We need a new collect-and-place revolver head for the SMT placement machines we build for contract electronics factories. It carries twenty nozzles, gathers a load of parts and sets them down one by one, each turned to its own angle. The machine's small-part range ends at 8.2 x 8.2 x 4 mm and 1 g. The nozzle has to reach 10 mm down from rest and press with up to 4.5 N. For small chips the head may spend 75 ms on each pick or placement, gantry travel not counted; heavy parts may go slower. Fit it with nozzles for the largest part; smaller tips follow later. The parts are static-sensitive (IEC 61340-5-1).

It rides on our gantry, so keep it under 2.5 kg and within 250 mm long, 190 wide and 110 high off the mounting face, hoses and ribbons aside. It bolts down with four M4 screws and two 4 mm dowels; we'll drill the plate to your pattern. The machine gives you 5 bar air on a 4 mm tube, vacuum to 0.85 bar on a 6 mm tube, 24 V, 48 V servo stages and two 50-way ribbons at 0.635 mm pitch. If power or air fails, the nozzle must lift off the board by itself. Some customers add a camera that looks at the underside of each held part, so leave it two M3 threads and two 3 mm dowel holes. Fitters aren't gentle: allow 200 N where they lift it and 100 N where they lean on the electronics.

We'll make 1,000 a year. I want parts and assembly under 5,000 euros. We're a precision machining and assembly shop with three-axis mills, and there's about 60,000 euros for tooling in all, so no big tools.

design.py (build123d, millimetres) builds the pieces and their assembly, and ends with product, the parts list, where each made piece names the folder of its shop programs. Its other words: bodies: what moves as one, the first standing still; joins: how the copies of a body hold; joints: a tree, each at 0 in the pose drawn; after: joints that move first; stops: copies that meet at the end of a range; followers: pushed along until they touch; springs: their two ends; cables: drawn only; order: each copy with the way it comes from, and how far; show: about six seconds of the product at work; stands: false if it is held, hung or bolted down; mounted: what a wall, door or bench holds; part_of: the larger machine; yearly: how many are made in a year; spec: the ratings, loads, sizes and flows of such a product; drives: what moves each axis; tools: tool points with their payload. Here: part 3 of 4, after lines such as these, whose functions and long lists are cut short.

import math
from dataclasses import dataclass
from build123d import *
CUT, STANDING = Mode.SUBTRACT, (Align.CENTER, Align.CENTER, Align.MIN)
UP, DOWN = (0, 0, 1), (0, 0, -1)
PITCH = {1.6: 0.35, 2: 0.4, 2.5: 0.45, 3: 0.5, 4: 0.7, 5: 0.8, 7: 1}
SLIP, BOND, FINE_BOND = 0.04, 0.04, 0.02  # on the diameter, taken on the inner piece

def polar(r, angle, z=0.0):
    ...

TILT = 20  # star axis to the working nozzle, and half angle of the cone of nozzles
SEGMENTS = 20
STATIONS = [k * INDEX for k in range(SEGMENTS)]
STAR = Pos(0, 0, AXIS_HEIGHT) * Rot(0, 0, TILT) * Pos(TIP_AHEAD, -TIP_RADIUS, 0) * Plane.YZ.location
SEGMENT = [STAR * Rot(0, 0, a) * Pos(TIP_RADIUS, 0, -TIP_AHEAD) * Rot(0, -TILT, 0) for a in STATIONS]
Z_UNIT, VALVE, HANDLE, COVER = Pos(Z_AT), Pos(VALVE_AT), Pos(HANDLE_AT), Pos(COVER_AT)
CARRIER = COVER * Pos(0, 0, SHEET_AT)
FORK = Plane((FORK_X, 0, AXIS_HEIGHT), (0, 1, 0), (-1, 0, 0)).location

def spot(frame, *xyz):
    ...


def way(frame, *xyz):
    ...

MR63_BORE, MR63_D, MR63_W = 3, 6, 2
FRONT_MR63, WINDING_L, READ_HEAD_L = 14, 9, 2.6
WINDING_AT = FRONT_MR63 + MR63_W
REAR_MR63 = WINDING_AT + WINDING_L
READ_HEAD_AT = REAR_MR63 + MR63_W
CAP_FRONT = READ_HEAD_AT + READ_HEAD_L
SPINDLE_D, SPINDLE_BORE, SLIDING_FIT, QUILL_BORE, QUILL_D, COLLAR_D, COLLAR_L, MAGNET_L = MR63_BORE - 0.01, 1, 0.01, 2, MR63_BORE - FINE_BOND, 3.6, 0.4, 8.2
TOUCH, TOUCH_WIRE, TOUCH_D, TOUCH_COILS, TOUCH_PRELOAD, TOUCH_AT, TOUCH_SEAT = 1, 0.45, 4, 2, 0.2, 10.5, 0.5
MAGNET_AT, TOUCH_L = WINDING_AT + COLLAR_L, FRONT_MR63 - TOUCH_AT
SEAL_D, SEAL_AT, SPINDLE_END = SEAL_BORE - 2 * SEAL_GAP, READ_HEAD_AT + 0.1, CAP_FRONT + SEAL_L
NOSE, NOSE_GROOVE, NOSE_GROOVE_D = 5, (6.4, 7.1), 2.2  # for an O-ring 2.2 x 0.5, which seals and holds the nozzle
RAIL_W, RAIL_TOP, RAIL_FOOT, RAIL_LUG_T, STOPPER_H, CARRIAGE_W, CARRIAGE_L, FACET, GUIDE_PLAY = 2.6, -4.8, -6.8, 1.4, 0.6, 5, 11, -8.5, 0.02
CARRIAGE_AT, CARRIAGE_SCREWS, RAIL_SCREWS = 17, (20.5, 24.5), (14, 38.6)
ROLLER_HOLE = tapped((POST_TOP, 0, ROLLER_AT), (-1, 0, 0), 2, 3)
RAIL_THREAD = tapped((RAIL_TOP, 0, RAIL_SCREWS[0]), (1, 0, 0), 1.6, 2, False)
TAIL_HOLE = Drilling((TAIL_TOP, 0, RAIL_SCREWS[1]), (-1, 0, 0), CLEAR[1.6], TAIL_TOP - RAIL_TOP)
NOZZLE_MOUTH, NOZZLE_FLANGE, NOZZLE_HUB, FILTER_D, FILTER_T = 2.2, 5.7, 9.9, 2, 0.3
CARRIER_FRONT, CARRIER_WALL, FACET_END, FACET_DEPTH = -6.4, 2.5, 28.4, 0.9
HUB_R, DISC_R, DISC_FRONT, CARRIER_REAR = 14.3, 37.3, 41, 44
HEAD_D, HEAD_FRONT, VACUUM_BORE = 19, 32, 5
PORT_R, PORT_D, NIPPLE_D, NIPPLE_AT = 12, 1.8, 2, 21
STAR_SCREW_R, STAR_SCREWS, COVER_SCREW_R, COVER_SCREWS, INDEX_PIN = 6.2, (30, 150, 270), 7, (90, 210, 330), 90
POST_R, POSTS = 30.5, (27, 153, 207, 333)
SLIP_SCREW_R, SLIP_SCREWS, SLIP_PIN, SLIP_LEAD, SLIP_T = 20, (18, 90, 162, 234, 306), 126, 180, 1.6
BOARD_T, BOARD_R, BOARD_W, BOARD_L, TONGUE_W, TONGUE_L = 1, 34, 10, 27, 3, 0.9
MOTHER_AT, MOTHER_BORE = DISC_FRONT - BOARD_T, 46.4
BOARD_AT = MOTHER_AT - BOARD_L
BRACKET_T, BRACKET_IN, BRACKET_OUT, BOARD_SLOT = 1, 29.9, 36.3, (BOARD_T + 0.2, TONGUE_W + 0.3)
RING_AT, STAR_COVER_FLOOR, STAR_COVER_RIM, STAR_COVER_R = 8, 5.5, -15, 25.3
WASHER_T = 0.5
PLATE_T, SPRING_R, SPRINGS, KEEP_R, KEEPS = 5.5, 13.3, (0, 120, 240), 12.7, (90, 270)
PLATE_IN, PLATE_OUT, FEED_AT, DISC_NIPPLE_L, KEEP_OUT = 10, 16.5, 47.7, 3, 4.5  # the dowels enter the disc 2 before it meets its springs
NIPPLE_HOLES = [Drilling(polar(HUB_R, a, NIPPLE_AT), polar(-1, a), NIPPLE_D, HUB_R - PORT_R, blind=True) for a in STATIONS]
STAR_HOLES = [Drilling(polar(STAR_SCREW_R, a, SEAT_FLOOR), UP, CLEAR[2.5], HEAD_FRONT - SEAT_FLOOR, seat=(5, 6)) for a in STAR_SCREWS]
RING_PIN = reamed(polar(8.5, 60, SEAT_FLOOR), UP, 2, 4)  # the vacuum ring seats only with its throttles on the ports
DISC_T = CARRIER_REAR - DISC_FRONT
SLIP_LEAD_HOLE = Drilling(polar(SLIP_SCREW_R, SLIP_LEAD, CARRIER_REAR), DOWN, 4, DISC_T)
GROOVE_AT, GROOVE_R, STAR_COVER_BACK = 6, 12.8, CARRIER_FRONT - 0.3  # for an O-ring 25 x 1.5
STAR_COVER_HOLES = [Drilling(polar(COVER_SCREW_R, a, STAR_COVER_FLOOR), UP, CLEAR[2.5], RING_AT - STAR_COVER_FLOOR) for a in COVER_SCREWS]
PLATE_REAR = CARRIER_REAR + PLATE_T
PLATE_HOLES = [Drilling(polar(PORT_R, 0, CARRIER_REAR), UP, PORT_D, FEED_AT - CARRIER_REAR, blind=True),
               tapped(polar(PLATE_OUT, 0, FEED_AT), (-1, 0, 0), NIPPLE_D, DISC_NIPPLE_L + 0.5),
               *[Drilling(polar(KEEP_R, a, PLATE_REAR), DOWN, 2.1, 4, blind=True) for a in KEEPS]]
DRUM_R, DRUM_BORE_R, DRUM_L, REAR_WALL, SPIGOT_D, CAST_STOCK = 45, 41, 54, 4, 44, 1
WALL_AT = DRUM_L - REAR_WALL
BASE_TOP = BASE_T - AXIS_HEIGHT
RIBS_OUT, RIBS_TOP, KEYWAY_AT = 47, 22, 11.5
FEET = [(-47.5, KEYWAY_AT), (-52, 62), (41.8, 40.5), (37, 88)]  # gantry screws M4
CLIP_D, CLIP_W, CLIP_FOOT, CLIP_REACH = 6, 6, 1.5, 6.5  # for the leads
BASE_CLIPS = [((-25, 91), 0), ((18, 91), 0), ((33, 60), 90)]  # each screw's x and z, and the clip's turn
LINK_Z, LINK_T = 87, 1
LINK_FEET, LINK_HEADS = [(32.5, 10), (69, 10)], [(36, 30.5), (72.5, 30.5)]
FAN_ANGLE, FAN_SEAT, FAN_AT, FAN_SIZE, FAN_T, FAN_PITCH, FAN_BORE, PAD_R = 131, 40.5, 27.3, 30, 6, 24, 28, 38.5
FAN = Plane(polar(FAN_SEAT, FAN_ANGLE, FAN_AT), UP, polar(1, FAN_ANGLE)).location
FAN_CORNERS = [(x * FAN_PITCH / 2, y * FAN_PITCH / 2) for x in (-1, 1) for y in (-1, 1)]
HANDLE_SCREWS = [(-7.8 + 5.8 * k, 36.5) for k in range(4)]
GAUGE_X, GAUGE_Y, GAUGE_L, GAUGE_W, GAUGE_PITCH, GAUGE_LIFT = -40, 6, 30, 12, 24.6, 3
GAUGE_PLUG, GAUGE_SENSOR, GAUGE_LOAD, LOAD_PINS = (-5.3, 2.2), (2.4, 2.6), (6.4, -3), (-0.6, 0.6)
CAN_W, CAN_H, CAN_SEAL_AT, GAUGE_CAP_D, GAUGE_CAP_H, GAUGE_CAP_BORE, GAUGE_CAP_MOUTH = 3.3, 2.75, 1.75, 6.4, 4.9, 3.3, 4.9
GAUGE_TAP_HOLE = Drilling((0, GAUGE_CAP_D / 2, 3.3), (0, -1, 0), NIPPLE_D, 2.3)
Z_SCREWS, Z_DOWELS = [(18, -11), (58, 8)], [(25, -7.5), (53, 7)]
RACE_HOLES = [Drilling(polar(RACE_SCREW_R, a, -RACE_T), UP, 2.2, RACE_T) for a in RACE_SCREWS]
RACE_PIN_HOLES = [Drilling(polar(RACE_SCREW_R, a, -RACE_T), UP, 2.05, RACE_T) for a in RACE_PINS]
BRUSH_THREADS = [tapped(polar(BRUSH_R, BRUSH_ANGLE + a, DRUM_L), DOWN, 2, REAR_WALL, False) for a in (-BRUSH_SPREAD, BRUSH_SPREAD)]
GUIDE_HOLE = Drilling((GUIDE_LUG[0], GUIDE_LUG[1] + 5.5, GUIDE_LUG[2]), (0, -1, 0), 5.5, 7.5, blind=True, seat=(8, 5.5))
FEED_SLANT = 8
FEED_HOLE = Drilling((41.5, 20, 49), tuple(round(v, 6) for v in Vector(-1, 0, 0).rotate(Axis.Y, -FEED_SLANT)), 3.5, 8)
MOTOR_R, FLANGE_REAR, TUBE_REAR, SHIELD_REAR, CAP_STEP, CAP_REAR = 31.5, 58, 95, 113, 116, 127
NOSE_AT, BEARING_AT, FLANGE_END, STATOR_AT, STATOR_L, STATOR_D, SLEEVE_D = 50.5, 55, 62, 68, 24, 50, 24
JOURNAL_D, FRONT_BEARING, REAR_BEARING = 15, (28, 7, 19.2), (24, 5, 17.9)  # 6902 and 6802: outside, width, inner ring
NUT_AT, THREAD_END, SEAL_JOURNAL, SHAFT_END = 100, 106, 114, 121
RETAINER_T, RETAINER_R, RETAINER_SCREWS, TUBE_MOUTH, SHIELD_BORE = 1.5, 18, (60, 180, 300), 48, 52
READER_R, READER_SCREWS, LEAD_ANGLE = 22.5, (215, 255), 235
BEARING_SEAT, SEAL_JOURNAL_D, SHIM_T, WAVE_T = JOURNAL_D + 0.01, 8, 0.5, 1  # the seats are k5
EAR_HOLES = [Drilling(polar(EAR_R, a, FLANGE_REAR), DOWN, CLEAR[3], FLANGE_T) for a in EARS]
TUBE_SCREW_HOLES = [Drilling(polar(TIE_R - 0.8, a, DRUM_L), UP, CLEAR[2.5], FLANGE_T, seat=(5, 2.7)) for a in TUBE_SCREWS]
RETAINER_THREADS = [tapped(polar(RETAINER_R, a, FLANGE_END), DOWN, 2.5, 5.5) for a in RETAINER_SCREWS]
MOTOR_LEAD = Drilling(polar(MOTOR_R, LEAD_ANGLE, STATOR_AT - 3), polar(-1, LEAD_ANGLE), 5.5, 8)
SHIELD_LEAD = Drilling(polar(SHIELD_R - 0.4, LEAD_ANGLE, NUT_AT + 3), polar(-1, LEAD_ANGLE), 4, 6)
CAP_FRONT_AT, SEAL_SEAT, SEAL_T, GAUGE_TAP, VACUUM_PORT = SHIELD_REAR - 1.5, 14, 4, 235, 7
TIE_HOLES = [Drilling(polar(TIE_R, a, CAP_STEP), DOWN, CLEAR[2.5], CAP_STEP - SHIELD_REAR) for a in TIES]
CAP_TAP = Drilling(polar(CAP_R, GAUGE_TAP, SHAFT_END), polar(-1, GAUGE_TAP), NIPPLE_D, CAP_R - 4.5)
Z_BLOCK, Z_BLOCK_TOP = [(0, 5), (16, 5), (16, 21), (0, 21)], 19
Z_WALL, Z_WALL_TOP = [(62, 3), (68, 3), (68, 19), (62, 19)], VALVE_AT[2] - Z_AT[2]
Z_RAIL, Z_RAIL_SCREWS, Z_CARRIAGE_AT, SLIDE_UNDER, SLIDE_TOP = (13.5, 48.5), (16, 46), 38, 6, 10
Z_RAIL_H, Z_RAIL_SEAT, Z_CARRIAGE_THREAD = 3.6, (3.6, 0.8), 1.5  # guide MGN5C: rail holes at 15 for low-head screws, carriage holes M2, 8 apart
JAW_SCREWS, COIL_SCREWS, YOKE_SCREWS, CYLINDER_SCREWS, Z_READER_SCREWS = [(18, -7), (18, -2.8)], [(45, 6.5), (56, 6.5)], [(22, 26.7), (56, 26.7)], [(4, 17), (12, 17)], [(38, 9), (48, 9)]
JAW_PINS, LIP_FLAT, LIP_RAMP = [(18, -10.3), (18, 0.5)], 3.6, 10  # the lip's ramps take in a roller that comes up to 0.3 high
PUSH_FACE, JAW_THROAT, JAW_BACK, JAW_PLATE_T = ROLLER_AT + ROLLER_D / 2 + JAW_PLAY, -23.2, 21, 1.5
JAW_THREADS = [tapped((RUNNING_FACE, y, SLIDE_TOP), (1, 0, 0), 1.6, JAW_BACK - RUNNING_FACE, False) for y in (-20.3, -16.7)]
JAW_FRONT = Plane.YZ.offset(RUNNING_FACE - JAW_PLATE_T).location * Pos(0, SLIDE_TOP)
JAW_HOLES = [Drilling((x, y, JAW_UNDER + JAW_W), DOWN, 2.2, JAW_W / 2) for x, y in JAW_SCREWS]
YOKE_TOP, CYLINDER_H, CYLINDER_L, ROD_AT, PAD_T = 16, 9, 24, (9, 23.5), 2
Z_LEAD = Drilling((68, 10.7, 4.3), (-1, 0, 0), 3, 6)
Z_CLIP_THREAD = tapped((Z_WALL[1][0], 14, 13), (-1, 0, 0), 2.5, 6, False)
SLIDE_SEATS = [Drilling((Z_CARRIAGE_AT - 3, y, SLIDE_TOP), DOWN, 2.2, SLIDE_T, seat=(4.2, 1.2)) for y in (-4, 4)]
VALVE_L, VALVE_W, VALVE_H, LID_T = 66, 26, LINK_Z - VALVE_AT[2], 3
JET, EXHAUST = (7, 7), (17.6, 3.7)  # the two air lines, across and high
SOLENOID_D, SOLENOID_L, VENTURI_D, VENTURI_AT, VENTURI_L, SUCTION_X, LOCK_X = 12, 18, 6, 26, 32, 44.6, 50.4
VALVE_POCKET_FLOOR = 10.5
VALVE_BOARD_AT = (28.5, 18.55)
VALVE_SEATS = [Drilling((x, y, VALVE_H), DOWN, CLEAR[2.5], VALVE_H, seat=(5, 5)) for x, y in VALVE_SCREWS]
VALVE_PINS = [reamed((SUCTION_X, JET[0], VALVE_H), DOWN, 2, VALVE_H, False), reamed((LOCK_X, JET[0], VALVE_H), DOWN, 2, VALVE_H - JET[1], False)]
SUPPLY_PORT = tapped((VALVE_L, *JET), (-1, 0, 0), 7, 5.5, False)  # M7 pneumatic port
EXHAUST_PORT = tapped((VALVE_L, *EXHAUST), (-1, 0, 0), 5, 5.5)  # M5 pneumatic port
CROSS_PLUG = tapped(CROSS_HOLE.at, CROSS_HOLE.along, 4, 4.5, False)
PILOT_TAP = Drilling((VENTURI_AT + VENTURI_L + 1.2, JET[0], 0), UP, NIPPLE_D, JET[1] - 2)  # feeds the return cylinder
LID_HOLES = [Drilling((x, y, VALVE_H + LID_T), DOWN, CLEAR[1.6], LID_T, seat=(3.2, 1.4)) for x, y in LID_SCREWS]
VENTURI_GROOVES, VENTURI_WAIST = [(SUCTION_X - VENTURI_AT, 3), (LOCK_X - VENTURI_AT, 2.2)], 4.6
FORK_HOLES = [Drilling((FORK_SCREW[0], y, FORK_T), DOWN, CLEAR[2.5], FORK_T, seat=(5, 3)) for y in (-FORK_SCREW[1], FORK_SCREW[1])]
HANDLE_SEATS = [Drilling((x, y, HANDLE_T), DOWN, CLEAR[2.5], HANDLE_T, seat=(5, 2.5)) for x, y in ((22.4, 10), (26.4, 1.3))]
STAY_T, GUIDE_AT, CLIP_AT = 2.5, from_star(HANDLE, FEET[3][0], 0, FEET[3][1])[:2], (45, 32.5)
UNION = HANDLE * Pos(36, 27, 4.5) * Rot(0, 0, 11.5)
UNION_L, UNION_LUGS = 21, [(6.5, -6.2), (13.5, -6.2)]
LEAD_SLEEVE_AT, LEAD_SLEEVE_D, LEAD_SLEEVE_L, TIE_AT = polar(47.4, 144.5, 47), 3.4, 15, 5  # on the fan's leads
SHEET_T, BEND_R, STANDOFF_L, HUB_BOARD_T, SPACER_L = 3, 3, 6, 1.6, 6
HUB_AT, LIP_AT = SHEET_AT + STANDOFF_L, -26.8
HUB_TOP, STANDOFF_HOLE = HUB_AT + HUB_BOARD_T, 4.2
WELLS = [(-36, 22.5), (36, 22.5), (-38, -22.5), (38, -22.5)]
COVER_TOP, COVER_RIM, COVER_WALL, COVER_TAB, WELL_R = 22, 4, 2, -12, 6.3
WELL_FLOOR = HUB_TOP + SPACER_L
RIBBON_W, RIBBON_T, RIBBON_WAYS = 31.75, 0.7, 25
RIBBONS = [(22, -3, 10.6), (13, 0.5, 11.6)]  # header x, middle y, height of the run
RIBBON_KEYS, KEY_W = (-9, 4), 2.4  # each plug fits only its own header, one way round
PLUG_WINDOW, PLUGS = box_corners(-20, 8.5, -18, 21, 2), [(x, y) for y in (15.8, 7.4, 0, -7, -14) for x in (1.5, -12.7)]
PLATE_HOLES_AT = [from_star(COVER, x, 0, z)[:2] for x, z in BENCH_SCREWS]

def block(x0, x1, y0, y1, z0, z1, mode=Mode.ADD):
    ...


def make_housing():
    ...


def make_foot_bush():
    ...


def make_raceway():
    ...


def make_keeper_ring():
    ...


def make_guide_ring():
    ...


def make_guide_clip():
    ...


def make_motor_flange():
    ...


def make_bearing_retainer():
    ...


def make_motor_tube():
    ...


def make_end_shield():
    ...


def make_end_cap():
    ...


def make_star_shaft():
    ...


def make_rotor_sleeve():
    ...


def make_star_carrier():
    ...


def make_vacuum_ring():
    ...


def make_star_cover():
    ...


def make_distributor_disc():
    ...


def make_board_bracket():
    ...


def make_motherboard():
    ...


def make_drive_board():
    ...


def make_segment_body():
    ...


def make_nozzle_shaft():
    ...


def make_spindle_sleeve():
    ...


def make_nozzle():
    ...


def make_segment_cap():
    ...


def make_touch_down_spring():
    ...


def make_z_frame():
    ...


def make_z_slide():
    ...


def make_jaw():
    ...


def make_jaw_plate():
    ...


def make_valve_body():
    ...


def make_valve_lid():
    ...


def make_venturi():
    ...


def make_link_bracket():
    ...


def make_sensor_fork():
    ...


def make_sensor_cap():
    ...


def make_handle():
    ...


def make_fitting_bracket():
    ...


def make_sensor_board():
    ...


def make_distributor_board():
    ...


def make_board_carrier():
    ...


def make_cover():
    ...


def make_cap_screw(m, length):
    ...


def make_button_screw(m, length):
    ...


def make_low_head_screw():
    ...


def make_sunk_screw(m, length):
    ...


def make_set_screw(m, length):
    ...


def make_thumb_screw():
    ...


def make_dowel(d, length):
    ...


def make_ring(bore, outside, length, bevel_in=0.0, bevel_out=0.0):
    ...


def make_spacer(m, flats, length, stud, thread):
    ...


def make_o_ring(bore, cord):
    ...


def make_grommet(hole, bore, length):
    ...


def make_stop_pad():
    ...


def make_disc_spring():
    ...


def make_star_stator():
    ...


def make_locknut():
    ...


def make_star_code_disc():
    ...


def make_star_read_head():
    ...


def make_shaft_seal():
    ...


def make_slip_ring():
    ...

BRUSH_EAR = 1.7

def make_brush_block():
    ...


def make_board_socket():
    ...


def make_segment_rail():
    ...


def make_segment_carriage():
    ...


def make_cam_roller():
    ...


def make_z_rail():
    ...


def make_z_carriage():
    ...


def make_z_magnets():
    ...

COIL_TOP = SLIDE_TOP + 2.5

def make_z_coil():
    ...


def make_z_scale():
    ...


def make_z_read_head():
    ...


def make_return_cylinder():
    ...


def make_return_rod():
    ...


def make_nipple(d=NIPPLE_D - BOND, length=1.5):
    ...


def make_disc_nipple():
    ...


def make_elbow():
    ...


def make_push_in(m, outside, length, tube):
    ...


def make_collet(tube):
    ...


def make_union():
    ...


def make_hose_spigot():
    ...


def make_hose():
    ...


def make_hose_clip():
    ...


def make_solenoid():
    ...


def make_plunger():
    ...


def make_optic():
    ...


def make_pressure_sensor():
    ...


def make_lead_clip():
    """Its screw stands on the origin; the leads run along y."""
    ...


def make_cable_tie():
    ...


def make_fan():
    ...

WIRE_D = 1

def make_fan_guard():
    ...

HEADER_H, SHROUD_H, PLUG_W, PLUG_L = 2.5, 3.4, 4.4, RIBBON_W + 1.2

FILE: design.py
def make_header(key):
    with BuildPart() as part:
        block(-PLUG_W / 2 - 0.9, PLUG_W / 2 + 0.9, -PLUG_L / 2 - 1.2, PLUG_L / 2 + 1.2, 0, SHROUD_H)
        block(-PLUG_W / 2 - 0.1, PLUG_W / 2 + 0.1, -PLUG_L / 2 - 0.1, PLUG_L / 2 + 0.1, 1, SHROUD_H, CUT)
        block(-PLUG_W, 0, key - KEY_W / 2 - 0.1, key + KEY_W / 2 + 0.1, 1, SHROUD_H, CUT)
        block(-0.85, 0.85, -RIBBON_W / 2 + 0.5, RIBBON_W / 2 - 0.5, 1, HEADER_H)
    return part.part


def make_ribbon(index):
    x, _, height = RIBBONS[index]
    end, low = 79.5 + 3.5 * index, -16 - 6 * index
    with BuildPart() as part:
        with BuildLine(Plane.XZ) as path:
            FilletPolyline((x, height), (end - 4, height), (end + 5, low), (end - 2, low - 1), radius=4 + index)
        with BuildSketch(Plane.YZ.offset(x)):
            with Locations((0, height)):
                Rectangle(RIBBON_W, RIBBON_T - 0.3)
                with GridLocations(RIBBON_W / RIBBON_WAYS, 1, RIBBON_WAYS, 1):
                    Rectangle(0.8, RIBBON_T)
        sweep(path=path.wire())
        block(x - PLUG_W / 2, x + PLUG_W / 2, -PLUG_L / 2, PLUG_L / 2, HUB_TOP + 1, height + 0.5)
        block(x - PLUG_W / 2 - 0.8, x, RIBBON_KEYS[index] - KEY_W / 2, RIBBON_KEYS[index] + KEY_W / 2, HUB_TOP + 1, HUB_TOP + SHROUD_H)
        block(x - 0.83, x + 0.83, -RIBBON_W / 2 + 0.5, RIBBON_W / 2 - 0.5, HUB_TOP, HUB_TOP + HEADER_H, CUT)
        block(end - 5.5, end - 1.5, -PLUG_L / 2, PLUG_L / 2, low - 3.2, low + 1.2)
    return part.part


# ---------------------------------------------------------------- places

FLIP = Rot(180, 0, 0)
FAN_PLACE, FAN_FACE = STAR * FAN, FAN * Pos(0, 0, FAN_T)
GAUGE = STAR * Pos(GAUGE_X, GAUGE_Y, DRUM_L + GAUGE_LIFT) * Rot(0, 0, 90)
VALVE_BOARD = VALVE * Pos(*VALVE_BOARD_AT, VALVE_POCKET_FLOOR)
JET_AXIS = VALVE * Plane((0, *JET), UP, (1, 0, 0)).location
ELBOW = VALVE * Pos(SUCTION_X, JET[0], 0) * Rot(0, 0, TILT - 90 - FEED_SLANT) * FLIP
SUPPLY, VACUUM = VALVE * SUPPLY_PORT.place(), STAR * Pos(0, 0, CAP_REAR)
UNION_ENDS = [UNION * Plane((2, 0, 0), z_dir=(-1, 0, 0)).location, UNION * Plane((UNION_L - 2, 0, 0), z_dir=(1, 0, 0)).location]
GAUGES = [board * Pos(*GAUGE_SENSOR, BOARD_T) for board in (GAUGE, VALVE_BOARD)]
NIPPLES = [STAR * hole.place() for hole in (*NIPPLE_HOLES, CAP_TAP)] + [VALVE * PILOT_TAP.place()] + [gauge * GAUGE_TAP_HOLE.place() for gauge in GAUGES]
CLIPS = [*[STAR * Plane((x, BASE_TOP, z), UP, (0, 1, 0)).location * Rot(0, 0, turn) for (x, z), turn in BASE_CLIPS], Z_UNIT * Plane(Z_CLIP_THREAD.at, UP, (1, 0, 0)).location]
MOTHERBOARD = STAR * Pos(0, 0, DISC_FRONT) * FLIP
DISC_NIPPLE = STAR * PLATE_HOLES[1].place()
DRIVE_BOARDS = [STAR * Plane(polar(BOARD_R, a, BOARD_AT + BOARD_L / 2), UP, polar(1, a)).location for a in STATIONS]
OPTICS = [FORK * Rot(0, 0, turn) for turn in (0, 180)]

if __name__ == "__main__":
    cap = {size: make_cap_screw(*size) for size in ((1.6, 3), (1.6, 4), (1.6, 5), (2, 3), (2, 4), (2, 5), (2, 6), (2, 8), (2, 10), (2, 20), (2.5, 4), (2.5, 5), (2.5, 6), (2.5, 8), (2.5, 10),
                                                    (2.5, 12), (2.5, 16), (2.5, 20), (2.5, 25), (3, 8), (3, 10), (3, 12))}
    pin6, pin8, pin10, nipple, ring, sensor_board = make_dowel(2, 6), make_dowel(2, 8), make_dowel(2, 10), make_nipple(), make_guide_ring(), make_sensor_board()
    body, spindle, nozzle, segment_cap, drive_board = make_segment_body(), make_nozzle_shaft(), make_nozzle(), make_segment_cap(), make_drive_board()
    rail, carriage, roller, touch_spring, quill = make_segment_rail(), make_segment_carriage(), make_cam_roller(), make_touch_down_spring(), make_spindle_sleeve()
    winding, magnet = make_ring(4.4, MR63_D - FINE_BOND, WINDING_L, 0, 0.1), make_ring(MR63_BORE, 4.1, MAGNET_L)
    read_head, code_disc = make_ring(4.6, MR63_D - FINE_BOND, READ_HEAD_L), make_ring(SEAL_D + FINE_BOND, 4, CAP_FRONT - TOUCH - SEAL_AT - 0.1)
    mr63_inner, mr63_outer, mesh = make_ring(MR63_BORE, 4.05, MR63_W, 0.1), make_ring(4.1, MR63_D, MR63_W, 0, 0.1), make_ring(0.9, FILTER_D, FILTER_T)
    pressure_sensor, sensor_seal, sensor_cap, lead_clip, low_head = make_pressure_sensor(), make_o_ring(2, 0.8), make_sensor_cap(), make_lead_clip(), make_low_head_screw()
    nozzle_seal, seal_washer = make_o_ring(NOSE_GROOVE_D, 0.5), make_ring(2.7, 6, WASHER_T)
    bush, spring, bracket, post = make_foot_bush(), make_disc_spring(), make_board_bracket(), make_spacer(2, 3.5, BOARD_L, 4, 5)
    slip_screw, bench_screw, thumb_screw = make_sunk_screw(2, 4), make_button_screw(3, 8), make_thumb_screw()
    pad, board_socket, optic, collet = make_stop_pad(), make_board_socket(), make_optic(), make_collet(4)
    standoff, spacer, gauge_spacer = make_ring(3, STANDOFF_HOLE, STANDOFF_L), make_spacer(3, 5, SPACER_L, 5, 4), make_ring(2.2, 4, GAUGE_LIFT)
    assembly = Compound(children=[
        STAR * make_housing(),  # Housing-1
        *[STAR * Plane((x, BASE_TOP, z), z_dir=(0, 1, 0)).location * bush for x, z in FEET],  # Foot bush
        STAR * make_raceway(),  # Raceway-1
        *[STAR * h.place() * cap[2, 8] for h in RACE_HOLES],  # Raceway screw
        STAR * make_keeper_ring(),  # Keeper ring-1
        *[STAR * Pos(h.at) * pin8 for h in RACE_PIN_HOLES],  # Raceway dowel
        *[place * lead_clip for place in CLIPS],  # Lead clip
        *[place * Pos(0, 0, CLIP_FOOT) * cap[2.5, 5] for place in CLIPS],  # Lead clip screw
        STAR * Plane((FEET[0][0], RIBS_TOP, KEYWAY_AT), (1, 0, 0), (0, 1, 0)).location * make_guide_clip(),  # Guide clip-1
        *[place * ring for place in (STAR * GUIDE_HOLE.place(), HANDLE * Pos(*GUIDE_AT))],  # Guide ring
        STAR * FEED_HOLE.place() * make_grommet(FEED_HOLE, 2.6, 6.5),  # Tube grommet-1
        FAN_PLACE * make_fan(),  # Fan-1
        STAR * FAN_FACE * make_fan_guard(),  # Fan guard-1
        *[STAR * FAN_FACE * Pos(x, y, WIRE_D) * cap[2.5, 10] for x, y in FAN_CORNERS],  # Fan screw
        STAR * Pos(LEAD_SLEEVE_AT) * Pos(0, 0, TIE_AT) * Rot(0, 0, 110) * make_cable_tie(),  # Cable tie-1
        HANDLE * make_handle(),  # Handle-1
        *[STAR * Pos(x, y, WALL_AT) * FLIP * cap[3, 10] for x, y in HANDLE_SCREWS],  # Handle screw
        STAR * make_motor_flange(),  # Motor flange-1
        *[STAR * h.place() * cap[3, 8] for h in EAR_HOLES],  # Motor screw
        STAR * Pos(0, 0, BEARING_AT) * make_ring(JOURNAL_D, FRONT_BEARING[2], FRONT_BEARING[1], 0.3),  # Front bearing inner-1
        STAR * Pos(0, 0, BEARING_AT) * make_ring(FRONT_BEARING[2] + 0.1, FRONT_BEARING[0], FRONT_BEARING[1], 0, 0.3),  # Front bearing outer-1
        STAR * Pos(0, 0, FLANGE_END) * make_bearing_retainer(),  # Bearing retainer-1
        *[STAR * h.place(RETAINER_T) * cap[2.5, 6] for h in RETAINER_THREADS],  # Retainer screw
        STAR * make_star_shaft(),  # Star shaft-1
        STAR * make_rotor_sleeve(),  # Rotor sleeve-1
        STAR * Pos(0, 0, STATOR_AT + 4) * make_ring(SLEEVE_D, 30, 15, 0.3),  # Star rotor-1
        STAR * Pos(0, 0, STATOR_AT) * make_star_stator(),  # Star stator-1
        STAR * make_motor_tube(),  # Motor tube-1
        *[STAR * h.place() * cap[2.5, 6] for h in TUBE_SCREW_HOLES],  # Tube screw
        STAR * MOTOR_LEAD.place() * make_grommet(MOTOR_LEAD, 4, 7),  # Motor grommet-1
        STAR * make_end_shield(),  # End shield-1
        STAR * SHIELD_LEAD.place() * make_grommet(SHIELD_LEAD, 2.8, 5.4),  # Encoder grommet-1
        STAR * Pos(0, 0, TUBE_REAR - WAVE_T) * make_ring(19.6, 23.6, WAVE_T),  # Wave spring-1
        STAR * Pos(0, 0, TUBE_REAR) * make_ring(JOURNAL_D, REAR_BEARING[2], REAR_BEARING[1], 0.3),  # Rear bearing inner-1
        STAR * Pos(0, 0, TUBE_REAR) * make_ring(REAR_BEARING[2] + 0.1, REAR_BEARING[0], REAR_BEARING[1], 0, 0.3),  # Rear bearing outer-1
        STAR * Pos(0, 0, NUT_AT) * make_ring(JOURNAL_D + 0.1, REAR_BEARING[2], SHIM_T),  # Nut washer-1
        STAR * Pos(0, 0, NUT_AT + SHIM_T) * make_locknut(),  # Locknut-1
        STAR * Pos(0, 0, NUT_AT) * make_star_read_head(),  # Star read head-1
        *[STAR * Pos(polar(READER_R, a, NUT_AT + 2.5)) * cap[2, 5] for a in READER_SCREWS],  # Read head screw
        STAR * Pos(0, 0, THREAD_END) * make_star_code_disc(),  # Star code disc-1
        STAR * make_end_cap(),  # End cap-1
        STAR * Pos(0, 0, CAP_STEP - 1) * make_shaft_seal(),  # Shaft seal-1
        *[STAR * h.place() * cap[2.5, 25] for h in TIE_HOLES],  # Tie screw
        VACUUM * make_push_in(VACUUM_PORT, 10, 4, 6),  # Vacuum fitting-1
        VACUUM * Pos(0, 0, 4) * make_collet(6),  # Vacuum collet-1
        *[STAR * Pos(polar(KEEP_R, a, NOSE_AT - KEEP_OUT)) * pin8 for a in KEEPS],  # Disc dowel
        *[STAR * Pos(polar(SPRING_R, a, PLATE_REAR)) * spring for a in SPRINGS],  # Disc spring
        STAR * make_distributor_disc(),  # Distributor disc-1
        STAR * make_brush_block(),  # Brush block-1
        *[STAR * Pos(*h.at[:2], WALL_AT - BRUSH_EAR) * FLIP * cap[2, 5] for h in BRUSH_THREADS],  # Brush screw
        STAR * make_star_carrier(),  # Star carrier-1
        STAR * Pos(polar(STAR_SCREW_R, INDEX_PIN, HEAD_FRONT - 2.5)) * pin6,  # Star dowel-1
        *[STAR * h.place() * cap[2.5, 20] for h in STAR_HOLES],  # Star screw
        STAR * make_vacuum_ring(),  # Vacuum ring-1
        STAR * Pos(RING_PIN.at) * Pos(0, 0, RING_PIN.depth - 6) * pin6,  # Vacuum ring dowel-1
        STAR * make_star_cover(),  # Star cover-1
        STAR * Pos(0, 0, (GROOVE_AT + RING_AT) / 2) * make_o_ring(25, 1.5),  # Star cover seal-1
        *[STAR * h.place() * seal_washer for h in STAR_COVER_HOLES],  # Sealing washer
        *[STAR * h.place(WASHER_T) * cap[2.5, 10] for h in STAR_COVER_HOLES],  # Star cover screw
        STAR * Pos(0, 0, CARRIER_REAR) * make_slip_ring(),  # Slip ring-1
        *[STAR * Pos(polar(SLIP_SCREW_R, a, CARRIER_REAR + SLIP_T)) * slip_screw for a in SLIP_SCREWS],  # Slip ring screw
        STAR * Pos(polar(SLIP_SCREW_R, SLIP_PIN, CARRIER_REAR + SLIP_T - 6.2)) * pin6,  # Slip ring dowel-1
        STAR * SLIP_LEAD_HOLE.place(-DISC_T) * FLIP * make_grommet(SLIP_LEAD_HOLE, 2.2, 2.8),  # Star grommet-1
        MOTHERBOARD * make_motherboard(),  # Motherboard-1
        *[STAR * Pos(polar(POST_R, a, MOTHER_AT)) * FLIP * post for a in POSTS],  # Bracket post
        *[STAR * Rot(0, 0, a) * Pos(0, 0, BOARD_AT - BRACKET_T) * bracket for a in (0, 180)],  # Board bracket
        *[STAR * Pos(polar(POST_R, a, BOARD_AT - BRACKET_T)) * FLIP * cap[2, 4] for a in POSTS],  # Bracket screw
        *[place * drive_board for place in DRIVE_BOARDS],  # Drive board
        *[place * board_socket for place in DRIVE_BOARDS],  # Board socket
        *[place * nipple for place in NIPPLES],  # Nipple
        DISC_NIPPLE * make_disc_nipple(),  # Disc nipple-1
        *[f * body for f in SEGMENT],  # Segment body
        *[f * Pos(0, 0, WINDING_AT) * winding for f in SEGMENT],  # Nozzle stator
        *[f * Pos(0, 0, MAGNET_AT) * magnet for f in SEGMENT],  # Nozzle rotor
        *[f * Pos(0, 0, TOUCH_AT) * touch_spring for f in SEGMENT],  # Touch-down spring
        *[f * Pos(0, 0, z) * mr63_inner for z in (FRONT_MR63, REAR_MR63) for f in SEGMENT],  # Nozzle bearing inner
        *[f * Pos(0, 0, z) * mr63_outer for z in (FRONT_MR63, REAR_MR63) for f in SEGMENT],  # Nozzle bearing outer
        *[f * quill for f in SEGMENT],  # Spindle sleeve
        *[f * spindle for f in SEGMENT],  # Nozzle shaft
        *[f * Pos(0, 0, SEAL_AT) * code_disc for f in SEGMENT],  # Nozzle code disc
        *[f * Pos(0, 0, READ_HEAD_AT) * read_head for f in SEGMENT],  # Nozzle read head
        *[f * segment_cap for f in SEGMENT],  # Segment cap
        *[f * Pos(0, 0, sum(NOSE_GROOVE) / 2) * nozzle_seal for f in SEGMENT],  # Nozzle seal
        *[f * Pos(0, 0, NOSE - FILTER_T) * mesh for f in SEGMENT],  # Filter disc
        *[f * nozzle for f in SEGMENT],  # Nozzle
        *[f * ROLLER_HOLE.place() * roller for f in SEGMENT],  # Cam roller
        *[f * rail for f in SEGMENT],  # Segment rail
        *[f * carriage for f in SEGMENT],  # Segment carriage
        *[f * place * cap[1.6, 3] for place in (RAIL_THREAD.place(RAIL_LUG_T), TAIL_HOLE.place()) for f in SEGMENT],  # Rail screw
        *[f * Plane((FACET - CARRIER_WALL, 0, z), z_dir=(-1, 0, 0)).location * cap[1.6, 4] for z in CARRIAGE_SCREWS for f in SEGMENT],  # Carriage screw
        Z_UNIT * make_z_frame(),  # Z frame-1
        Z_UNIT * Z_LEAD.place() * make_grommet(Z_LEAD, 2, Z_LEAD.depth),  # Z grommet-1
        *[Z_UNIT * Pos(x, y, -10) * pin10 for x, y in Z_DOWELS],  # Z dowel
        *[Z_UNIT * Pos(x, y) * cap[3, 12] for x, y in Z_SCREWS],  # Z frame screw
        Z_UNIT * make_z_rail(),  # Z rail-1
        Z_UNIT * make_z_carriage(),  # Z carriage-1
        *[Z_UNIT * Pos(x, 0, Z_RAIL_H - Z_RAIL_SEAT[1]) * low_head for x in Z_RAIL_SCREWS],  # Z rail screw
        Z_UNIT * make_z_read_head(),  # Z read head-1
        *[Z_UNIT * Pos(x, y, 1.5) * cap[1.6, 5] for x, y in Z_READER_SCREWS],  # Z read head screw
        *[Z_UNIT * Plane((x, y, 8.8), z_dir=(side, 0, 0)).location * pad for x, y, side in ((Z_BLOCK[1][0], 8, -1), (Z_WALL[0][0], 6.5, 1))],  # Stop pad
        Z_UNIT * make_z_slide(),  # Z slide-1
        Z_UNIT * make_z_scale(),  # Z scale-1
        *[Z_UNIT * h.place() * cap[2, 4] for h in SLIDE_SEATS],  # Z slide screw
        Z_UNIT * make_z_coil(),  # Z coil-1
        *[Z_UNIT * Pos(x, y, COIL_TOP) * cap[2, 6] for x, y in COIL_SCREWS],  # Z coil screw
        Z_UNIT * make_z_magnets(),  # Z magnet track-1
        *[Z_UNIT * Pos(x, y, YOKE_TOP) * cap[2, 20] for x, y in YOKE_SCREWS],  # Magnet track screw
        Z_UNIT * make_jaw(),  # Jaw-1
        *[Z_UNIT * h.place() * cap[2, 8] for h in JAW_HOLES],  # Jaw screw
        *[Z_UNIT * Pos(x, y, SLIDE_UNDER) * pin8 for x, y in JAW_PINS],  # Jaw dowel
        Z_UNIT * JAW_FRONT * make_jaw_plate(),  # Jaw plate-1
        *[Z_UNIT * h.place(JAW_PLATE_T) * cap[1.6, 5] for h in JAW_THREADS],  # Jaw plate screw
        Z_UNIT * make_return_cylinder(),  # Return cylinder-1
        Z_UNIT * make_return_rod(),  # Return rod-1
        *[Z_UNIT * Pos(x, y, Z_BLOCK_TOP + CYLINDER_H - 3) * cap[2, 10] for x, y in CYLINDER_SCREWS],  # Cylinder screw
        VALVE * make_valve_body(),  # Valve body-1
        *[VALVE * h.place() * cap[2.5, 16] for h in VALVE_SEATS],  # Valve screw
        JET_AXIS * make_solenoid(),  # Solenoid-1
        JET_AXIS * make_plunger(),  # Plunger-1
        JET_AXIS * Pos(0, 0, VENTURI_AT) * make_venturi(),  # Venturi-1
        *[VALVE * Pos(*h.at[:2], JET[1] + VENTURI_WAIST / 2 + 0.2) * pin6 for h in VALVE_PINS],  # Valve pin
        VALVE * CROSS_PLUG.place() * make_set_screw(4, 4),  # Valve plug-1
        ELBOW * make_elbow(),  # Elbow-1
        SUPPLY * make_push_in(7, 7.6, 6, 4),  # Supply fitting-1
        SUPPLY * Pos(0, 0, 6) * collet,  # Supply collet-1
        VALVE * EXHAUST_PORT.place() * make_hose_spigot(),  # Hose spigot-1
        VALVE * Pos(VALVE_L + 1.5, *EXHAUST) * make_hose(),  # Exhaust hose-1
        *[place * sensor_board for place in (GAUGE, VALVE_BOARD)],  # Sensor board
        *[place * pressure_sensor for place in GAUGES],  # Pressure sensor
        *[place * Pos(0, 0, CAN_SEAL_AT) * sensor_seal for place in GAUGES],  # Sensor seal
        *[place * sensor_cap for place in GAUGES],  # Sensor cap
        *[VALVE_BOARD * Pos(x * GAUGE_PITCH / 2, 0, BOARD_T) * cap[2, 3] for x in (-1, 1)],  # Valve board screw
        *[GAUGE * Pos(x * GAUGE_PITCH / 2, 0, -GAUGE_LIFT) * gauge_spacer for x in (-1, 1)],  # Sensor board spacer
        *[GAUGE * Pos(x * GAUGE_PITCH / 2, 0, BOARD_T) * cap[2, 8] for x in (-1, 1)],  # Sensor board screw
        VALVE * make_valve_lid(),  # Valve lid-1
        *[VALVE * h.place() * cap[1.6, 4] for h in LID_HOLES],  # Lid screw
        Pos(*LINK_FEET[0], LINK_Z) * make_link_bracket(),  # Link bracket-1
        *[Pos(x, y, LINK_Z + LINK_T) * cap[2.5, 4] for x, y in LINK_FEET + LINK_HEADS],  # Link screw
        FORK * make_sensor_fork(),  # Sensor fork-1
        *[place * optic for place in OPTICS],  # Sensor optic
        *[FORK * h.place() * cap[2.5, 12] for h in FORK_HOLES],  # Fork screw
        HANDLE * make_fitting_bracket(),  # Fitting bracket-1
        *[HANDLE * h.place() * cap[2.5, 8] for h in HANDLE_SEATS],  # Fitting bracket screw
        UNION * make_union(),  # Air union-1
        *[place * collet for place in UNION_ENDS],  # Union collet
        *[UNION * Pos(x, y, -2.5) * cap[2, 4] for x, y in UNION_LUGS],  # Union screw
        HANDLE * make_hose_clip(),  # Hose clip-1
        HANDLE * Pos(*CLIP_AT, -STAY_T - 1.6) * FLIP * cap[2.5, 4],  # Hose clip screw-1
        CARRIER * make_board_carrier(),  # Board carrier-1
        *[CARRIER * Pos(x, y, SHEET_T) * bench_screw for x, y in PLATE_HOLES_AT],  # Board carrier screw

        *[CARRIER * Pos(x, y) * standoff for x, y in WELLS],  # Standoff
        COVER * Pos(0, 0, HUB_AT) * make_distributor_board(),  # Distributor board-1
        *[COVER * Pos(x, y, HUB_TOP) * spacer for x, y in WELLS],  # Cover spacer
        COVER * Pos(*RIBBONS[0][:2], HUB_TOP) * make_header(RIBBON_KEYS[0]),  # Power header-1
        COVER * Pos(*RIBBONS[1][:2], HUB_TOP) * make_header(RIBBON_KEYS[1]),  # Ribbon header-1
        COVER * Pos(0, RIBBONS[0][1]) * make_ribbon(0),  # Power ribbon-1
        COVER * Pos(0, RIBBONS[1][1]) * make_ribbon(1),  # Signal ribbon-1
        COVER * make_cover(),  # Cover-1
        *[COVER * Pos(x, y, WELL_FLOOR + COVER_WALL) * thumb_screw for x, y in WELLS],  # Thumb screw
    ])


# ---------------------------------------------------------------- product

def made(name, material, finish, **more):
    return {name: {"folder": name.lower().replace(" ", "_").replace("-", "_"), "material": material, "finish": finish, **more}}


def unit(name, bought, material, finish, grams, **more):
    return {name: {"bought": bought, "material": material, "finish": finish, "grams": grams, **more}}


def thread(d, start, end, male=False, pitch=None):
    return {"male": male, "d": d, "pitch": pitch or PITCH[d], "from": list(start), "to": list(end)}


def copies(name, count, first=1):
    return [f"{name}-{k}" for k in range(first, first + count)]


def put(names, direction, travel, **more):
    return {"put": [names] if isinstance(names, str) else names, "from": list(direction), "travel": travel, **more}


def moved(names, *moves):
    return {"put": [names] if isinstance(names, str) else names, "path": [[length * v for v in direction] for direction, length in moves]}


def group(name, first, *steps):
    return {"group": name, "steps": [{"put": [first]}, *steps]}


def cable(d, finish, start, points, end, bodies=("frame", "frame")):
    """From start to end, each a point and a direction, through points that lie on the second body."""
    line = [start[0], *points, end[0]]
    middle = [[bodies[1], list(b), list((Vector(c) - Vector(b)).normalized() + (Vector(b) - Vector(a)).normalized())] for a, b, c in zip(line, line[1:], line[2:])]
    return {"d": d, "finish": finish, "through": [[bodies[0], *map(list, start)], *middle, [bodies[1], *map(list, end)]]}


def st(*xyz):
    return spot(STAR, *xyz)


def port(frame, out=0.0, side=1):
    return spot(frame, 0, 0, out), way(frame, 0, 0, side)


def lead(plug, d, points, end, body="frame"):
    """A cable from a plug under the distributor board, down through the carrier and round behind the bench."""
    x, y, z = spot(COVER, *PLUGS[plug], HUB_AT - (11 if plug == 0 else 7))
    way_out = cable(d, "black rubber", ((x, y, z), DOWN), [(x - 1, y + 3, 40 - 2.5 * (plug // 2)), *points], end)
    way_out["through"][-1][0] = body
    return way_out


AFT, FORE, OUTWARD, INWARD = way(STAR, 0, 0, 1), way(STAR, 0, 0, -1), way(STAR, 1, 0, 0), way(STAR, -1, 0, 0)
PLUS_X, MINUS_X, PLUS_Y, MINUS_Y = (1, 0, 0), (-1, 0, 0), (0, 1, 0), (0, -1, 0)
NUMBERS = range(1, SEGMENTS + 1)
AL, STEEL, BLACK = "aluminium 6061-T6", "stainless steel 304", "#1b1c1e anodised"
SCREWS = {"M1.6x3": ["Rail"], "M1.6x4": ["Carriage", "Lid"], "M1.6x5": ["Z read head", "Jaw plate"], "M2x3": ["Valve board"], "M2x4": ["Bracket", "Z slide", "Union"], "M2x5": ["Read head", "Brush"],
          "M2x6": ["Z coil"], "M2x8": ["Raceway", "Jaw", "Sensor board"], "M2x10": ["Cylinder"], "M2x20": ["Magnet track"],
          "M2.5x4": ["Link", "Hose clip"], "M2.5x5": ["Lead clip"], "M2.5x6": ["Retainer", "Tube"], "M2.5x8": ["Fitting bracket"], "M2.5x10": ["Fan", "Star cover"], "M2.5x12": ["Fork"], "M2.5x16": ["Valve"],
          "M2.5x20": ["Star"], "M2.5x25": ["Tie"], "M3x8": ["Motor"], "M3x10": ["Handle"], "M3x12": ["Z frame"]}
NOZZLE_MOTOR, STAR_MOTOR = "frameless brushless motor 6 x 9, 5 V 0.15 A, 0.3 mNm", "frameless brushless servo motor 50 x 14, 48 V 2.2 A, 0.5 Nm"
Z_MOTOR, CYLINDER = "ironless linear motor 48 V 0.7 A, 7 N", "spring-extended air cylinder 6 x 12 with 24 V 1 W pilot valve"
SOLENOID = "proportional solenoid actuator 12 x 18 with sprung plunger, 24 V 4 W, 2.5 N over 0.8 mm"
SEGMENT_GUIDE = "miniature linear ball guide 2.6 x 29 with end stoppers"

PIECES = {
    **made("Housing", "aluminium A356", "black paint"),  # heat-treated to T6 by the foundry before it is milled
    **made("Foot bush", "stainless steel 303", "stainless steel"),
    **made("Raceway", "stainless steel 420", "stainless steel"), **made("Keeper ring", "stainless steel 303", "stainless steel"),
    **made("Guide clip", "acrylic", "#d6dc2a plastic"), **made("Guide ring", "acrylic", "#d6dc2a plastic"),
    **made("Handle", AL, "aluminium"), **made("Motor flange", AL, BLACK), **made("Bearing retainer", STEEL, "stainless steel"),
    **made("Star shaft", "stainless steel 420", "stainless steel", threads=[thread(JOURNAL_D, (0, 0, THREAD_END), (0, 0, NUT_AT), True, 1)]),
    **made("Rotor sleeve", "stainless steel 430", "stainless steel"), **made("Motor tube", AL, BLACK), **made("End shield", AL, "aluminium"), **made("End cap", AL, "aluminium"),
    **made("Disc spring", STEEL, "stainless steel"), **made("Touch-down spring", STEEL, "stainless steel"),
    **made("Distributor disc", "acetal (POM)", "white plastic"),  # of a PTFE-filled grade, the wearing side of the rotary valve
    **made("Star carrier", "aluminium 7075-T6", BLACK), **made("Vacuum ring", AL, "aluminium"), **made("Star cover", "acetal (POM)", "black plastic"),
    **made("Board bracket", STEEL, "stainless steel"), **made("Segment body", "aluminium 6063-T6", BLACK), **made("Nozzle shaft", "stainless steel 420", "stainless steel"),
    **made("Spindle sleeve", "phosphor bronze", "bronze"), **made("Segment cap", "brass C360", "brass"), **made("Sensor cap", AL, BLACK),
    **made("Nozzle", "acetal (POM)", "black plastic"),  # of a conductive grade
    **made("Z frame", AL, "aluminium"), **made("Z slide", AL, "aluminium"), **made("Jaw", "stainless steel 420", "stainless steel"),
    **made("Jaw plate", "stainless spring steel 301", "stainless steel"),
    **made("Valve body", AL, BLACK), **made("Valve lid", AL, BLACK), **made("Venturi", "brass C360", "brass"), **made("Link bracket", STEEL, "stainless steel"),
    **made("Sensor fork", AL, "aluminium"), **made("Fitting bracket", STEEL, "stainless steel"), **made("Board carrier", "aluminium 5052-H32", "aluminium"),
    **made("Cover", "PC-ABS", "#1c1d20 plastic"),
    **{k: v for name in ("Drive board", "Motherboard", "Sensor board", "Distributor board") for k, v in made(name, "FR4", "green plastic").items()},
    **{f"{name} screw": {"bought": f"ISO4762 {size}", "finish": "stainless steel"} for size, names in SCREWS.items() for name in names},
    **{name: {"bought": size} for name, size in (
        ("Slip ring screw", "ISO10642 M2x4"), ("Board carrier screw", "ISO7380 M3x8"), ("Valve plug", "ISO4026 M4x4"), ("Standoff", "STANDOFF M3x6"), ("Stop pad", "FOOT 5x2"),
        ("Disc dowel", "ISO2338 2x8"), ("Raceway dowel", "ISO2338 2x8"), ("Jaw dowel", "ISO2338 2x8"), ("Vacuum ring dowel", "ISO2338 2x6"),
        ("Star dowel", "ISO2338 2x6"), ("Slip ring dowel", "ISO2338 2x6"), ("Valve pin", "ISO2338 2x6"), ("Z dowel", "ISO2338 2x10"),
        ("Star cover seal", "ORING 25x1.5"), ("Nozzle seal", "ORING 2.2x0.5"), ("Sensor seal", "ORING 2x0.8"), ("Sealing washer", "NYLON M2.5"), ("Front bearing inner", "BEARING 6902"), ("Front bearing outer", "BEARING 6902"),
        ("Rear bearing inner", "BEARING 6802"), ("Rear bearing outer", "BEARING 6802"))},
    **unit("Star stator", STAR_MOTOR, "copper", "copper", 150), **unit("Star rotor", STAR_MOTOR, "steel", "nickel", 29),
    **unit("Wave spring", "wave spring washer 24 x 19.5 x 0.25, free height 2", "spring steel", "steel", 0.4, flexible=True),
    **unit("Nut washer", "shim washer 15 x 18 x 0.5", "steel", "steel", 0.3),
    **unit("Locknut", "locknut KM2 M15x1", "steel", "blackened steel", 10, threads=[thread(JOURNAL_D, (0, 0, 0), (0, 0, 5), pitch=1)]),
    **unit("Star code disc", "optical code disc 40 mm with hub, 3600 lines", "glass", "chrome", 4),
    **unit("Star read head", "optical encoder read head 5 V", "PBT-GF30", "black plastic", 2),
    **unit("Shaft seal", "rotary shaft seal 8 x 14 x 4, greased for life", "rubber FKM", "black rubber", 1),
    **unit("Motor grommet", "sleeve grommet 5.5 x 4", "rubber", "black rubber", 0.1), **unit("Star grommet", "sleeve grommet 4 x 2.2", "rubber", "black rubber", 0.05),
    **unit("Encoder grommet", "sleeve grommet 4 x 2.8", "rubber", "black rubber", 0.05), **unit("Z grommet", "sleeve grommet 3 x 2", "rubber", "black rubber", 0.04),
    **unit("Tube grommet", "sleeve grommet 3.5 x 2.6", "rubber", "black rubber", 0.05),
    **unit("Slip ring", "pancake slip ring rotor, 6 tracks, 24 V 4 A", "FR4", "gold", 10), **unit("Brush block", "slip ring brush block, 6 brushes, 24 V 4 A", "PBT-GF30", "black plastic", 2),
    **unit("Bracket post", "hex spacer M2x27 male-female", "brass C360", "nickel", 2.3, threads=[thread(2, (0, 0, 0), (0, 0, -4), True), thread(2, (0, 0, BOARD_L), (0, 0, BOARD_L - 5))]),
    **unit("Board socket", "card edge socket, 7 contacts at 0.8 mm", "PBT-GF30", "black plastic", 0.1),
    **unit("Nipple", "hose nipple 2 mm", "brass C360", "brass", 0.1), **unit("Elbow", "bond-in hose tee 2 mm", "brass C360", "nickel", 0.7),
    **unit("Disc nipple", "hose nipple M2", "brass C360", "brass", 0.1, threads=[thread(NIPPLE_D, (0, 0, 0), (0, 0, -DISC_NIPPLE_L), True)]),
    **unit("Nozzle stator", NOZZLE_MOTOR, "copper", "copper", 0.8), **unit("Nozzle rotor", NOZZLE_MOTOR, "steel", "nickel", 0.4),
    **unit("Nozzle bearing inner", "ball bearing MR63 3 x 6 x 2", "steel", "steel", 0.07), **unit("Nozzle bearing outer", "ball bearing MR63 3 x 6 x 2", "steel", "steel", 0.14),
    **unit("Nozzle code disc", "reflective code drum 4 x 1.4", "steel", "chrome", 0.1),
    **unit("Nozzle read head", "ring read head 6 x 2.6 for a code drum, 3.3 V, 25920 counts a turn", "PBT-GF30", "green plastic", 0.06),
    **unit("Filter disc", "mesh filter disc 2 mm", STEEL, "stainless steel", 0.005),
    **unit("Cam roller", "miniature cam follower 4 x 2 with M2 stud", "steel", "steel", 0.25, threads=[thread(2, (0, 0, 0), (0, 0, -2.4), True)]),
    # the segments' guides are no catalogue size, but made to order by a maker of miniature guides
    **unit("Segment rail", SEGMENT_GUIDE, "steel", "steel", 1, threads=[thread(1.6, (RAIL_TOP, 0, RAIL_SCREWS[1]), (RAIL_FOOT, 0, RAIL_SCREWS[1]))]),
    **unit("Segment carriage", SEGMENT_GUIDE, "steel", "steel", 1, threads=[thread(1.6, (FACET, 0, z), (RAIL_FOOT, 0, z)) for z in CARRIAGE_SCREWS]),
    **unit("Z rail", "linear ball guide size 5 x 35", "steel", "steel", 4),
    **unit("Z rail screw", "low-head rail screw M2x8, head 3.5 x 0.6", STEEL, "stainless steel", 0.2, threads=[thread(2, (0, 0, 0), (0, 0, -8), True)]),
    **unit("Z carriage", "linear ball guide size 5 x 35", "steel", "steel", 4, threads=[thread(2, (*h.at[:2], SLIDE_UNDER), (*h.at[:2], SLIDE_UNDER - Z_CARRIAGE_THREAD)) for h in SLIDE_SEATS]),
    **unit("Z magnet track", Z_MOTOR, "steel", "nickel", 74), **unit("Z coil", Z_MOTOR, "copper", "black plastic", 7),
    **unit("Z scale", "steel tape scale, 20 um lines", "steel", "gold", 0.1), **unit("Z read head", "linear encoder read head 5 V", "PBT-GF30", "black plastic", 1),
    **unit("Return cylinder", CYLINDER, AL, "aluminium", 11), **unit("Return rod", CYLINDER, "steel", "steel", 1.5),
    **unit("Solenoid", SOLENOID, "steel", "nickel", 13), **unit("Plunger", SOLENOID, "steel", "steel", 1.5),
    **unit("Supply fitting", "push-in fitting M7 for 4 mm tube", "brass C360", "nickel", 3, threads=[thread(7, (0, 0, 0), (0, 0, -4), True)]),
    **unit("Supply collet", "push-in fitting M7 for 4 mm tube", "acetal (POM)", "#2a7fc0 plastic", 0.1),
    **unit("Vacuum fitting", "push-in fitting M7 for 6 mm tube", "brass C360", "nickel", 2.2, threads=[thread(VACUUM_PORT, (0, 0, 0), (0, 0, -4), True)]),
    **unit("Vacuum collet", "push-in fitting M7 for 6 mm tube", "acetal (POM)", "#2a7fc0 plastic", 0.2),
    **unit("Air union", "push-in union for 4 mm tube", "PBT-GF30", "black plastic", 3),
    **unit("Union collet", "push-in union for 4 mm tube", "acetal (POM)", "#2a7fc0 plastic", 0.1),
    **unit("Hose spigot", "hose barb M5 for 5 mm bore", "brass C360", "nickel", 1.5, threads=[thread(5, (0, 0, 0), (0, 0, -4), True)]),
    **unit("Exhaust hose", "air hose 8 x 5", "TPU", "black rubber", 6.5), **unit("Hose clip", "P-clip 8 mm", "PA6", "light grey plastic", 0.3),
    **unit("Sensor optic", "laser light barrier module 5 V with side-looking prism", "PBT-GF30", "grey plastic", 1),
    **unit("Pressure sensor", "absolute pressure sensor MS5837, 3.3 V", STEEL, "stainless steel", 0.06),
    **unit("Lead clip", "snap-in cable clip 6 mm", "PA6", "black plastic", 0.2), **unit("Cable tie", "cable tie 1.8 mm", "PA6", "black plastic", 0.03),
    **unit("Fan", "fan 30 x 30 x 6, 24 V 0.7 W", "PBT-GF30", "black plastic", 5), **unit("Fan guard", "wire fan guard 30 mm", "steel", "chrome", 1.4),
    **unit("Sensor board spacer", "round spacer 4 x 2.2 x 3", "brass C360", "nickel", 0.2),
    **unit("Cover spacer", "hex spacer M3x6 male-female", "brass C360", "nickel", 1.2, threads=[thread(3, (0, 0, 0), (0, 0, -5), True), thread(3, (0, 0, SPACER_L), (0, 0, SPACER_L - 4))]),
    **unit("Thumb screw", "slotted thumb screw M3x5", STEEL, "stainless steel", 1.8, threads=[thread(3, (0, 0, 0), (0, 0, -5), True)]),
    **unit("Power header", "latching box header 2 x 25, 1.27 mm, key A", "PBT-GF30", "black plastic", 1),
    **unit("Ribbon header", "latching box header 2 x 25, 1.27 mm, key B", "PBT-GF30", "black plastic", 1),
    **unit("Power ribbon", "ribbon cable 50 x 0.635 with strain-relieved plugs, key A", "PVC", "#b9bbb8 plastic", 7, flexible=True),
    **unit("Signal ribbon", "ribbon cable 50 x 0.635 with strain-relieved plugs, key B", "PVC", "#b9bbb8 plastic", 8, flexible=True),
}


def of_segment(k, *names):
    """The copies of these pieces in segment k; a name that ends in 2 is there twice."""
    return [f"{name.rstrip(' 2')}-{k + extra}" for name in names for extra in ((0, SEGMENTS) if name.endswith("2") else (0,))]


BODIES = {
    "frame": ["Housing-1"],
    "star": ["Star carrier-1", "Star shaft-1", "Rotor sleeve-1", "Star rotor-1", "Front bearing inner-1", "Rear bearing inner-1", "Locknut-1", "Star code disc-1", "Star dowel-1",
             "Vacuum ring-1", "Vacuum ring dowel-1", "Star cover-1", "Star cover seal-1", "Slip ring-1", "Slip ring dowel-1", "Star grommet-1", "Motherboard-1", *copies("Star screw", 3), *copies("Star cover screw", 3),
             *copies("Sealing washer", 3), "Nut washer-1",
             *copies("Slip ring screw", 5), *copies("Bracket post", 4), *copies("Bracket screw", 4), *copies("Board bracket", 2),
             *[c for k in NUMBERS for c in of_segment(k, "Drive board", "Board socket", "Nipple", "Segment carriage", "Carriage screw 2")]],
    "z slide": ["Z slide-1", "Z carriage-1", "Z scale-1", "Z coil-1", "Jaw-1", *copies("Z slide screw", 2), *copies("Z coil screw", 2), *copies("Jaw screw", 2),
                *copies("Jaw dowel", 2), "Jaw plate-1", *copies("Jaw plate screw", 2)],
    "return rod": ["Return rod-1"],
    "plunger": ["Plunger-1"],
    **{f"segment {k}": of_segment(k, "Segment body", "Nozzle stator", "Nozzle bearing outer 2", "Nozzle read head", "Segment cap", "Cam roller", "Segment rail", "Rail screw 2") for k in NUMBERS},
    **{f"rotor {k}": of_segment(k, "Spindle sleeve", "Nozzle rotor", "Nozzle bearing inner 2", "Touch-down spring") for k in NUMBERS},
    **{f"nozzle {k}": of_segment(k, "Nozzle shaft", "Nozzle code disc", "Nozzle seal", "Filter disc", "Nozzle") for k in NUMBERS},
}

# Screws, roller studs and the locknut go in with threadlocker; fittings, the valve's plug and its pins with sealant. Of these only the pins are listed as joins
# Dowels and standoffs are drawn at their nominal size; their interference is that of m6 in H7, and of the clinch
JOINS = [
    *[[c, "Housing-1", "glue"] for c in (*copies("Foot bush", 4), "Guide clip-1", "Guide ring-1")], ["Guide ring-2", "Fitting bracket-1", "glue"],
    *[[c, "Housing-1", "press"] for c in copies("Z dowel", 2) + copies("Raceway dowel", 2)], *[[c, "Jaw-1", "press"] for c in copies("Jaw dowel", 2)],
    ["Front bearing inner-1", "Star shaft-1", "press"], ["Rear bearing inner-1", "Star shaft-1", "press"], ["Star rotor-1", "Rotor sleeve-1", "glue"], ["Rotor sleeve-1", "Star shaft-1", "glue"],
    ["Star stator-1", "Motor tube-1", "glue"], ["Star code disc-1", "Star shaft-1", "glue"], ["Shaft seal-1", "End cap-1", "press"], ["Star dowel-1", "Star shaft-1", "press"],
    *[[c, "Motor flange-1", "press"] for c in copies("Disc dowel", 2)], *[[c, "Star carrier-1", "press"] for c in ("Slip ring dowel-1", "Vacuum ring dowel-1")],
    *[[f"{name} grommet-1", wall, "glue"] for name, wall in (("Motor", "Motor tube-1"), ("Encoder", "End shield-1"), ("Star", "Star carrier-1"), ("Z", "Z frame-1"), ("Tube", "Housing-1"))],
    ["Nipple-21", "End cap-1", "glue"], ["Nipple-22", "Valve body-1", "glue"], ["Elbow-1", "Valve body-1", "glue"],
    # the fittings' maker snaps each collet into its body
    ["Vacuum collet-1", "Vacuum fitting-1", "press"], ["Supply collet-1", "Supply fitting-1", "press"], *[[c, "Air union-1", "press"] for c in copies("Union collet", 2)],
    *[[c, "Z frame-1", "glue"] for c in copies("Stop pad", 2)], ["Z scale-1", "Z slide-1", "glue"],
    *[[c, "Valve body-1", "press"] for c in copies("Valve pin", 2)], ["Venturi-1", "Valve body-1", "glue"], ["Solenoid-1", "Valve body-1", "glue"], ["Exhaust hose-1", "Hose spigot-1", "press"],
    *[[c, "Sensor fork-1", "glue"] for c in copies("Sensor optic", 2)], *[[c, "Board carrier-1", "press"] for c in copies("Standoff", 4)],
    *[[c, "Distributor board-1", "solder"] for c in ("Power header-1", "Ribbon header-1")],
    ["Power ribbon-1", "Power header-1", "press"], ["Signal ribbon-1", "Ribbon header-1", "press"],  # plugged in and latched
    *[join for k in (1, 2) for join in ([f"Pressure sensor-{k}", f"Sensor board-{k}", "solder"], [f"Sensor cap-{k}", f"Sensor board-{k}", "glue"], [f"Nipple-{22 + k}", f"Sensor cap-{k}", "glue"])],
    *[[c, f"{on}-{k}", how] for k in NUMBERS for name, on, how in (
        ("Nozzle stator", "Segment body", "glue"), ("Nozzle read head", "Segment body", "glue"), ("Segment cap", "Segment body", "press"),
        ("Nozzle rotor", "Spindle sleeve", "glue"), ("Nozzle bearing inner 2", "Spindle sleeve", "glue"),  # the rear one sets under a preload
        ("Nozzle code disc", "Nozzle shaft", "glue"), ("Filter disc", "Nozzle", "press"), ("Nozzle", "Nozzle seal", "press"))
      for c in of_segment(k, name)],
    *[[c, "Motherboard-1", "solder"] for c in copies("Board socket", SEGMENTS)],
    *[[c, "Star carrier-1", "glue"] for c in copies("Nipple", SEGMENTS)],
]


def segment_steps(k):
    """The motor goes into the body from behind, each part onto the one before; the shaft follows from the front, and its code drum holds it in."""
    up, down, out, into = (way(SEGMENT[k - 1], *v) for v in (UP, DOWN, PLUS_X, MINUS_X))
    front, rear = ([f"Nozzle bearing {ring}-{n}" for ring in ("inner", "outer")] for n in (k, k + SEGMENTS))
    return [group(f"rotor {k}", f"Spindle sleeve-{k}", put(f"Nozzle rotor-{k}", up, 12)),
            group(f"segment {k}", f"Segment body-{k}", put(front, up, 28), put(f"Nozzle stator-{k}", up, 26), put(f"@rotor {k}", up, 30), put(rear, up, 17),
                  put(f"Touch-down spring-{k}", down, 7), put(f"Nozzle shaft-{k}", down, 25),
                  put(f"Nozzle code disc-{k}", up, 15), put(f"Nozzle read head-{k}", up, 15), put(f"Segment cap-{k}", up, 13), put(f"Cam roller-{k}", out, 5),
                  put([f"Segment rail-{k}", f"Segment carriage-{k}"], into, 5), put(f"Rail screw-{k}", into, 6), put(f"Rail screw-{k + SEGMENTS}", out, 12),
                  {"put": [f"Nozzle seal-{k}"], "in_place": "opened"}),  # stretched over the nose
            group(f"nozzle {k}", f"Nozzle-{k}", put(f"Filter disc-{k}", up, 7))]


def gauge_steps(k):
    up = way(GAUGES[k - 1], *UP)
    return group(f"gauge {k}", f"Sensor board-{k}", put(f"Pressure sensor-{k}", up, 4), {"put": [f"Sensor seal-{k}"], "in_place": "opened"}, put(f"Sensor cap-{k}", up, 5),
                 put(f"Nipple-{22 + k}", way(GAUGES[k - 1], *PLUS_Y), 4))


# Each air tube goes on its nipple before the drive boards close the star. Its free end then reaches out of the front, and takes its segment's barb outside the star.
# Leads pass their grommets with bare crimp contacts, which are pushed into their housings afterwards.
ORDER = [
    *[step for k in NUMBERS for step in segment_steps(k)], gauge_steps(1), gauge_steps(2),
    group("motherboard", "Motherboard-1", put(copies("Board socket", SEGMENTS), FORE, 5)),
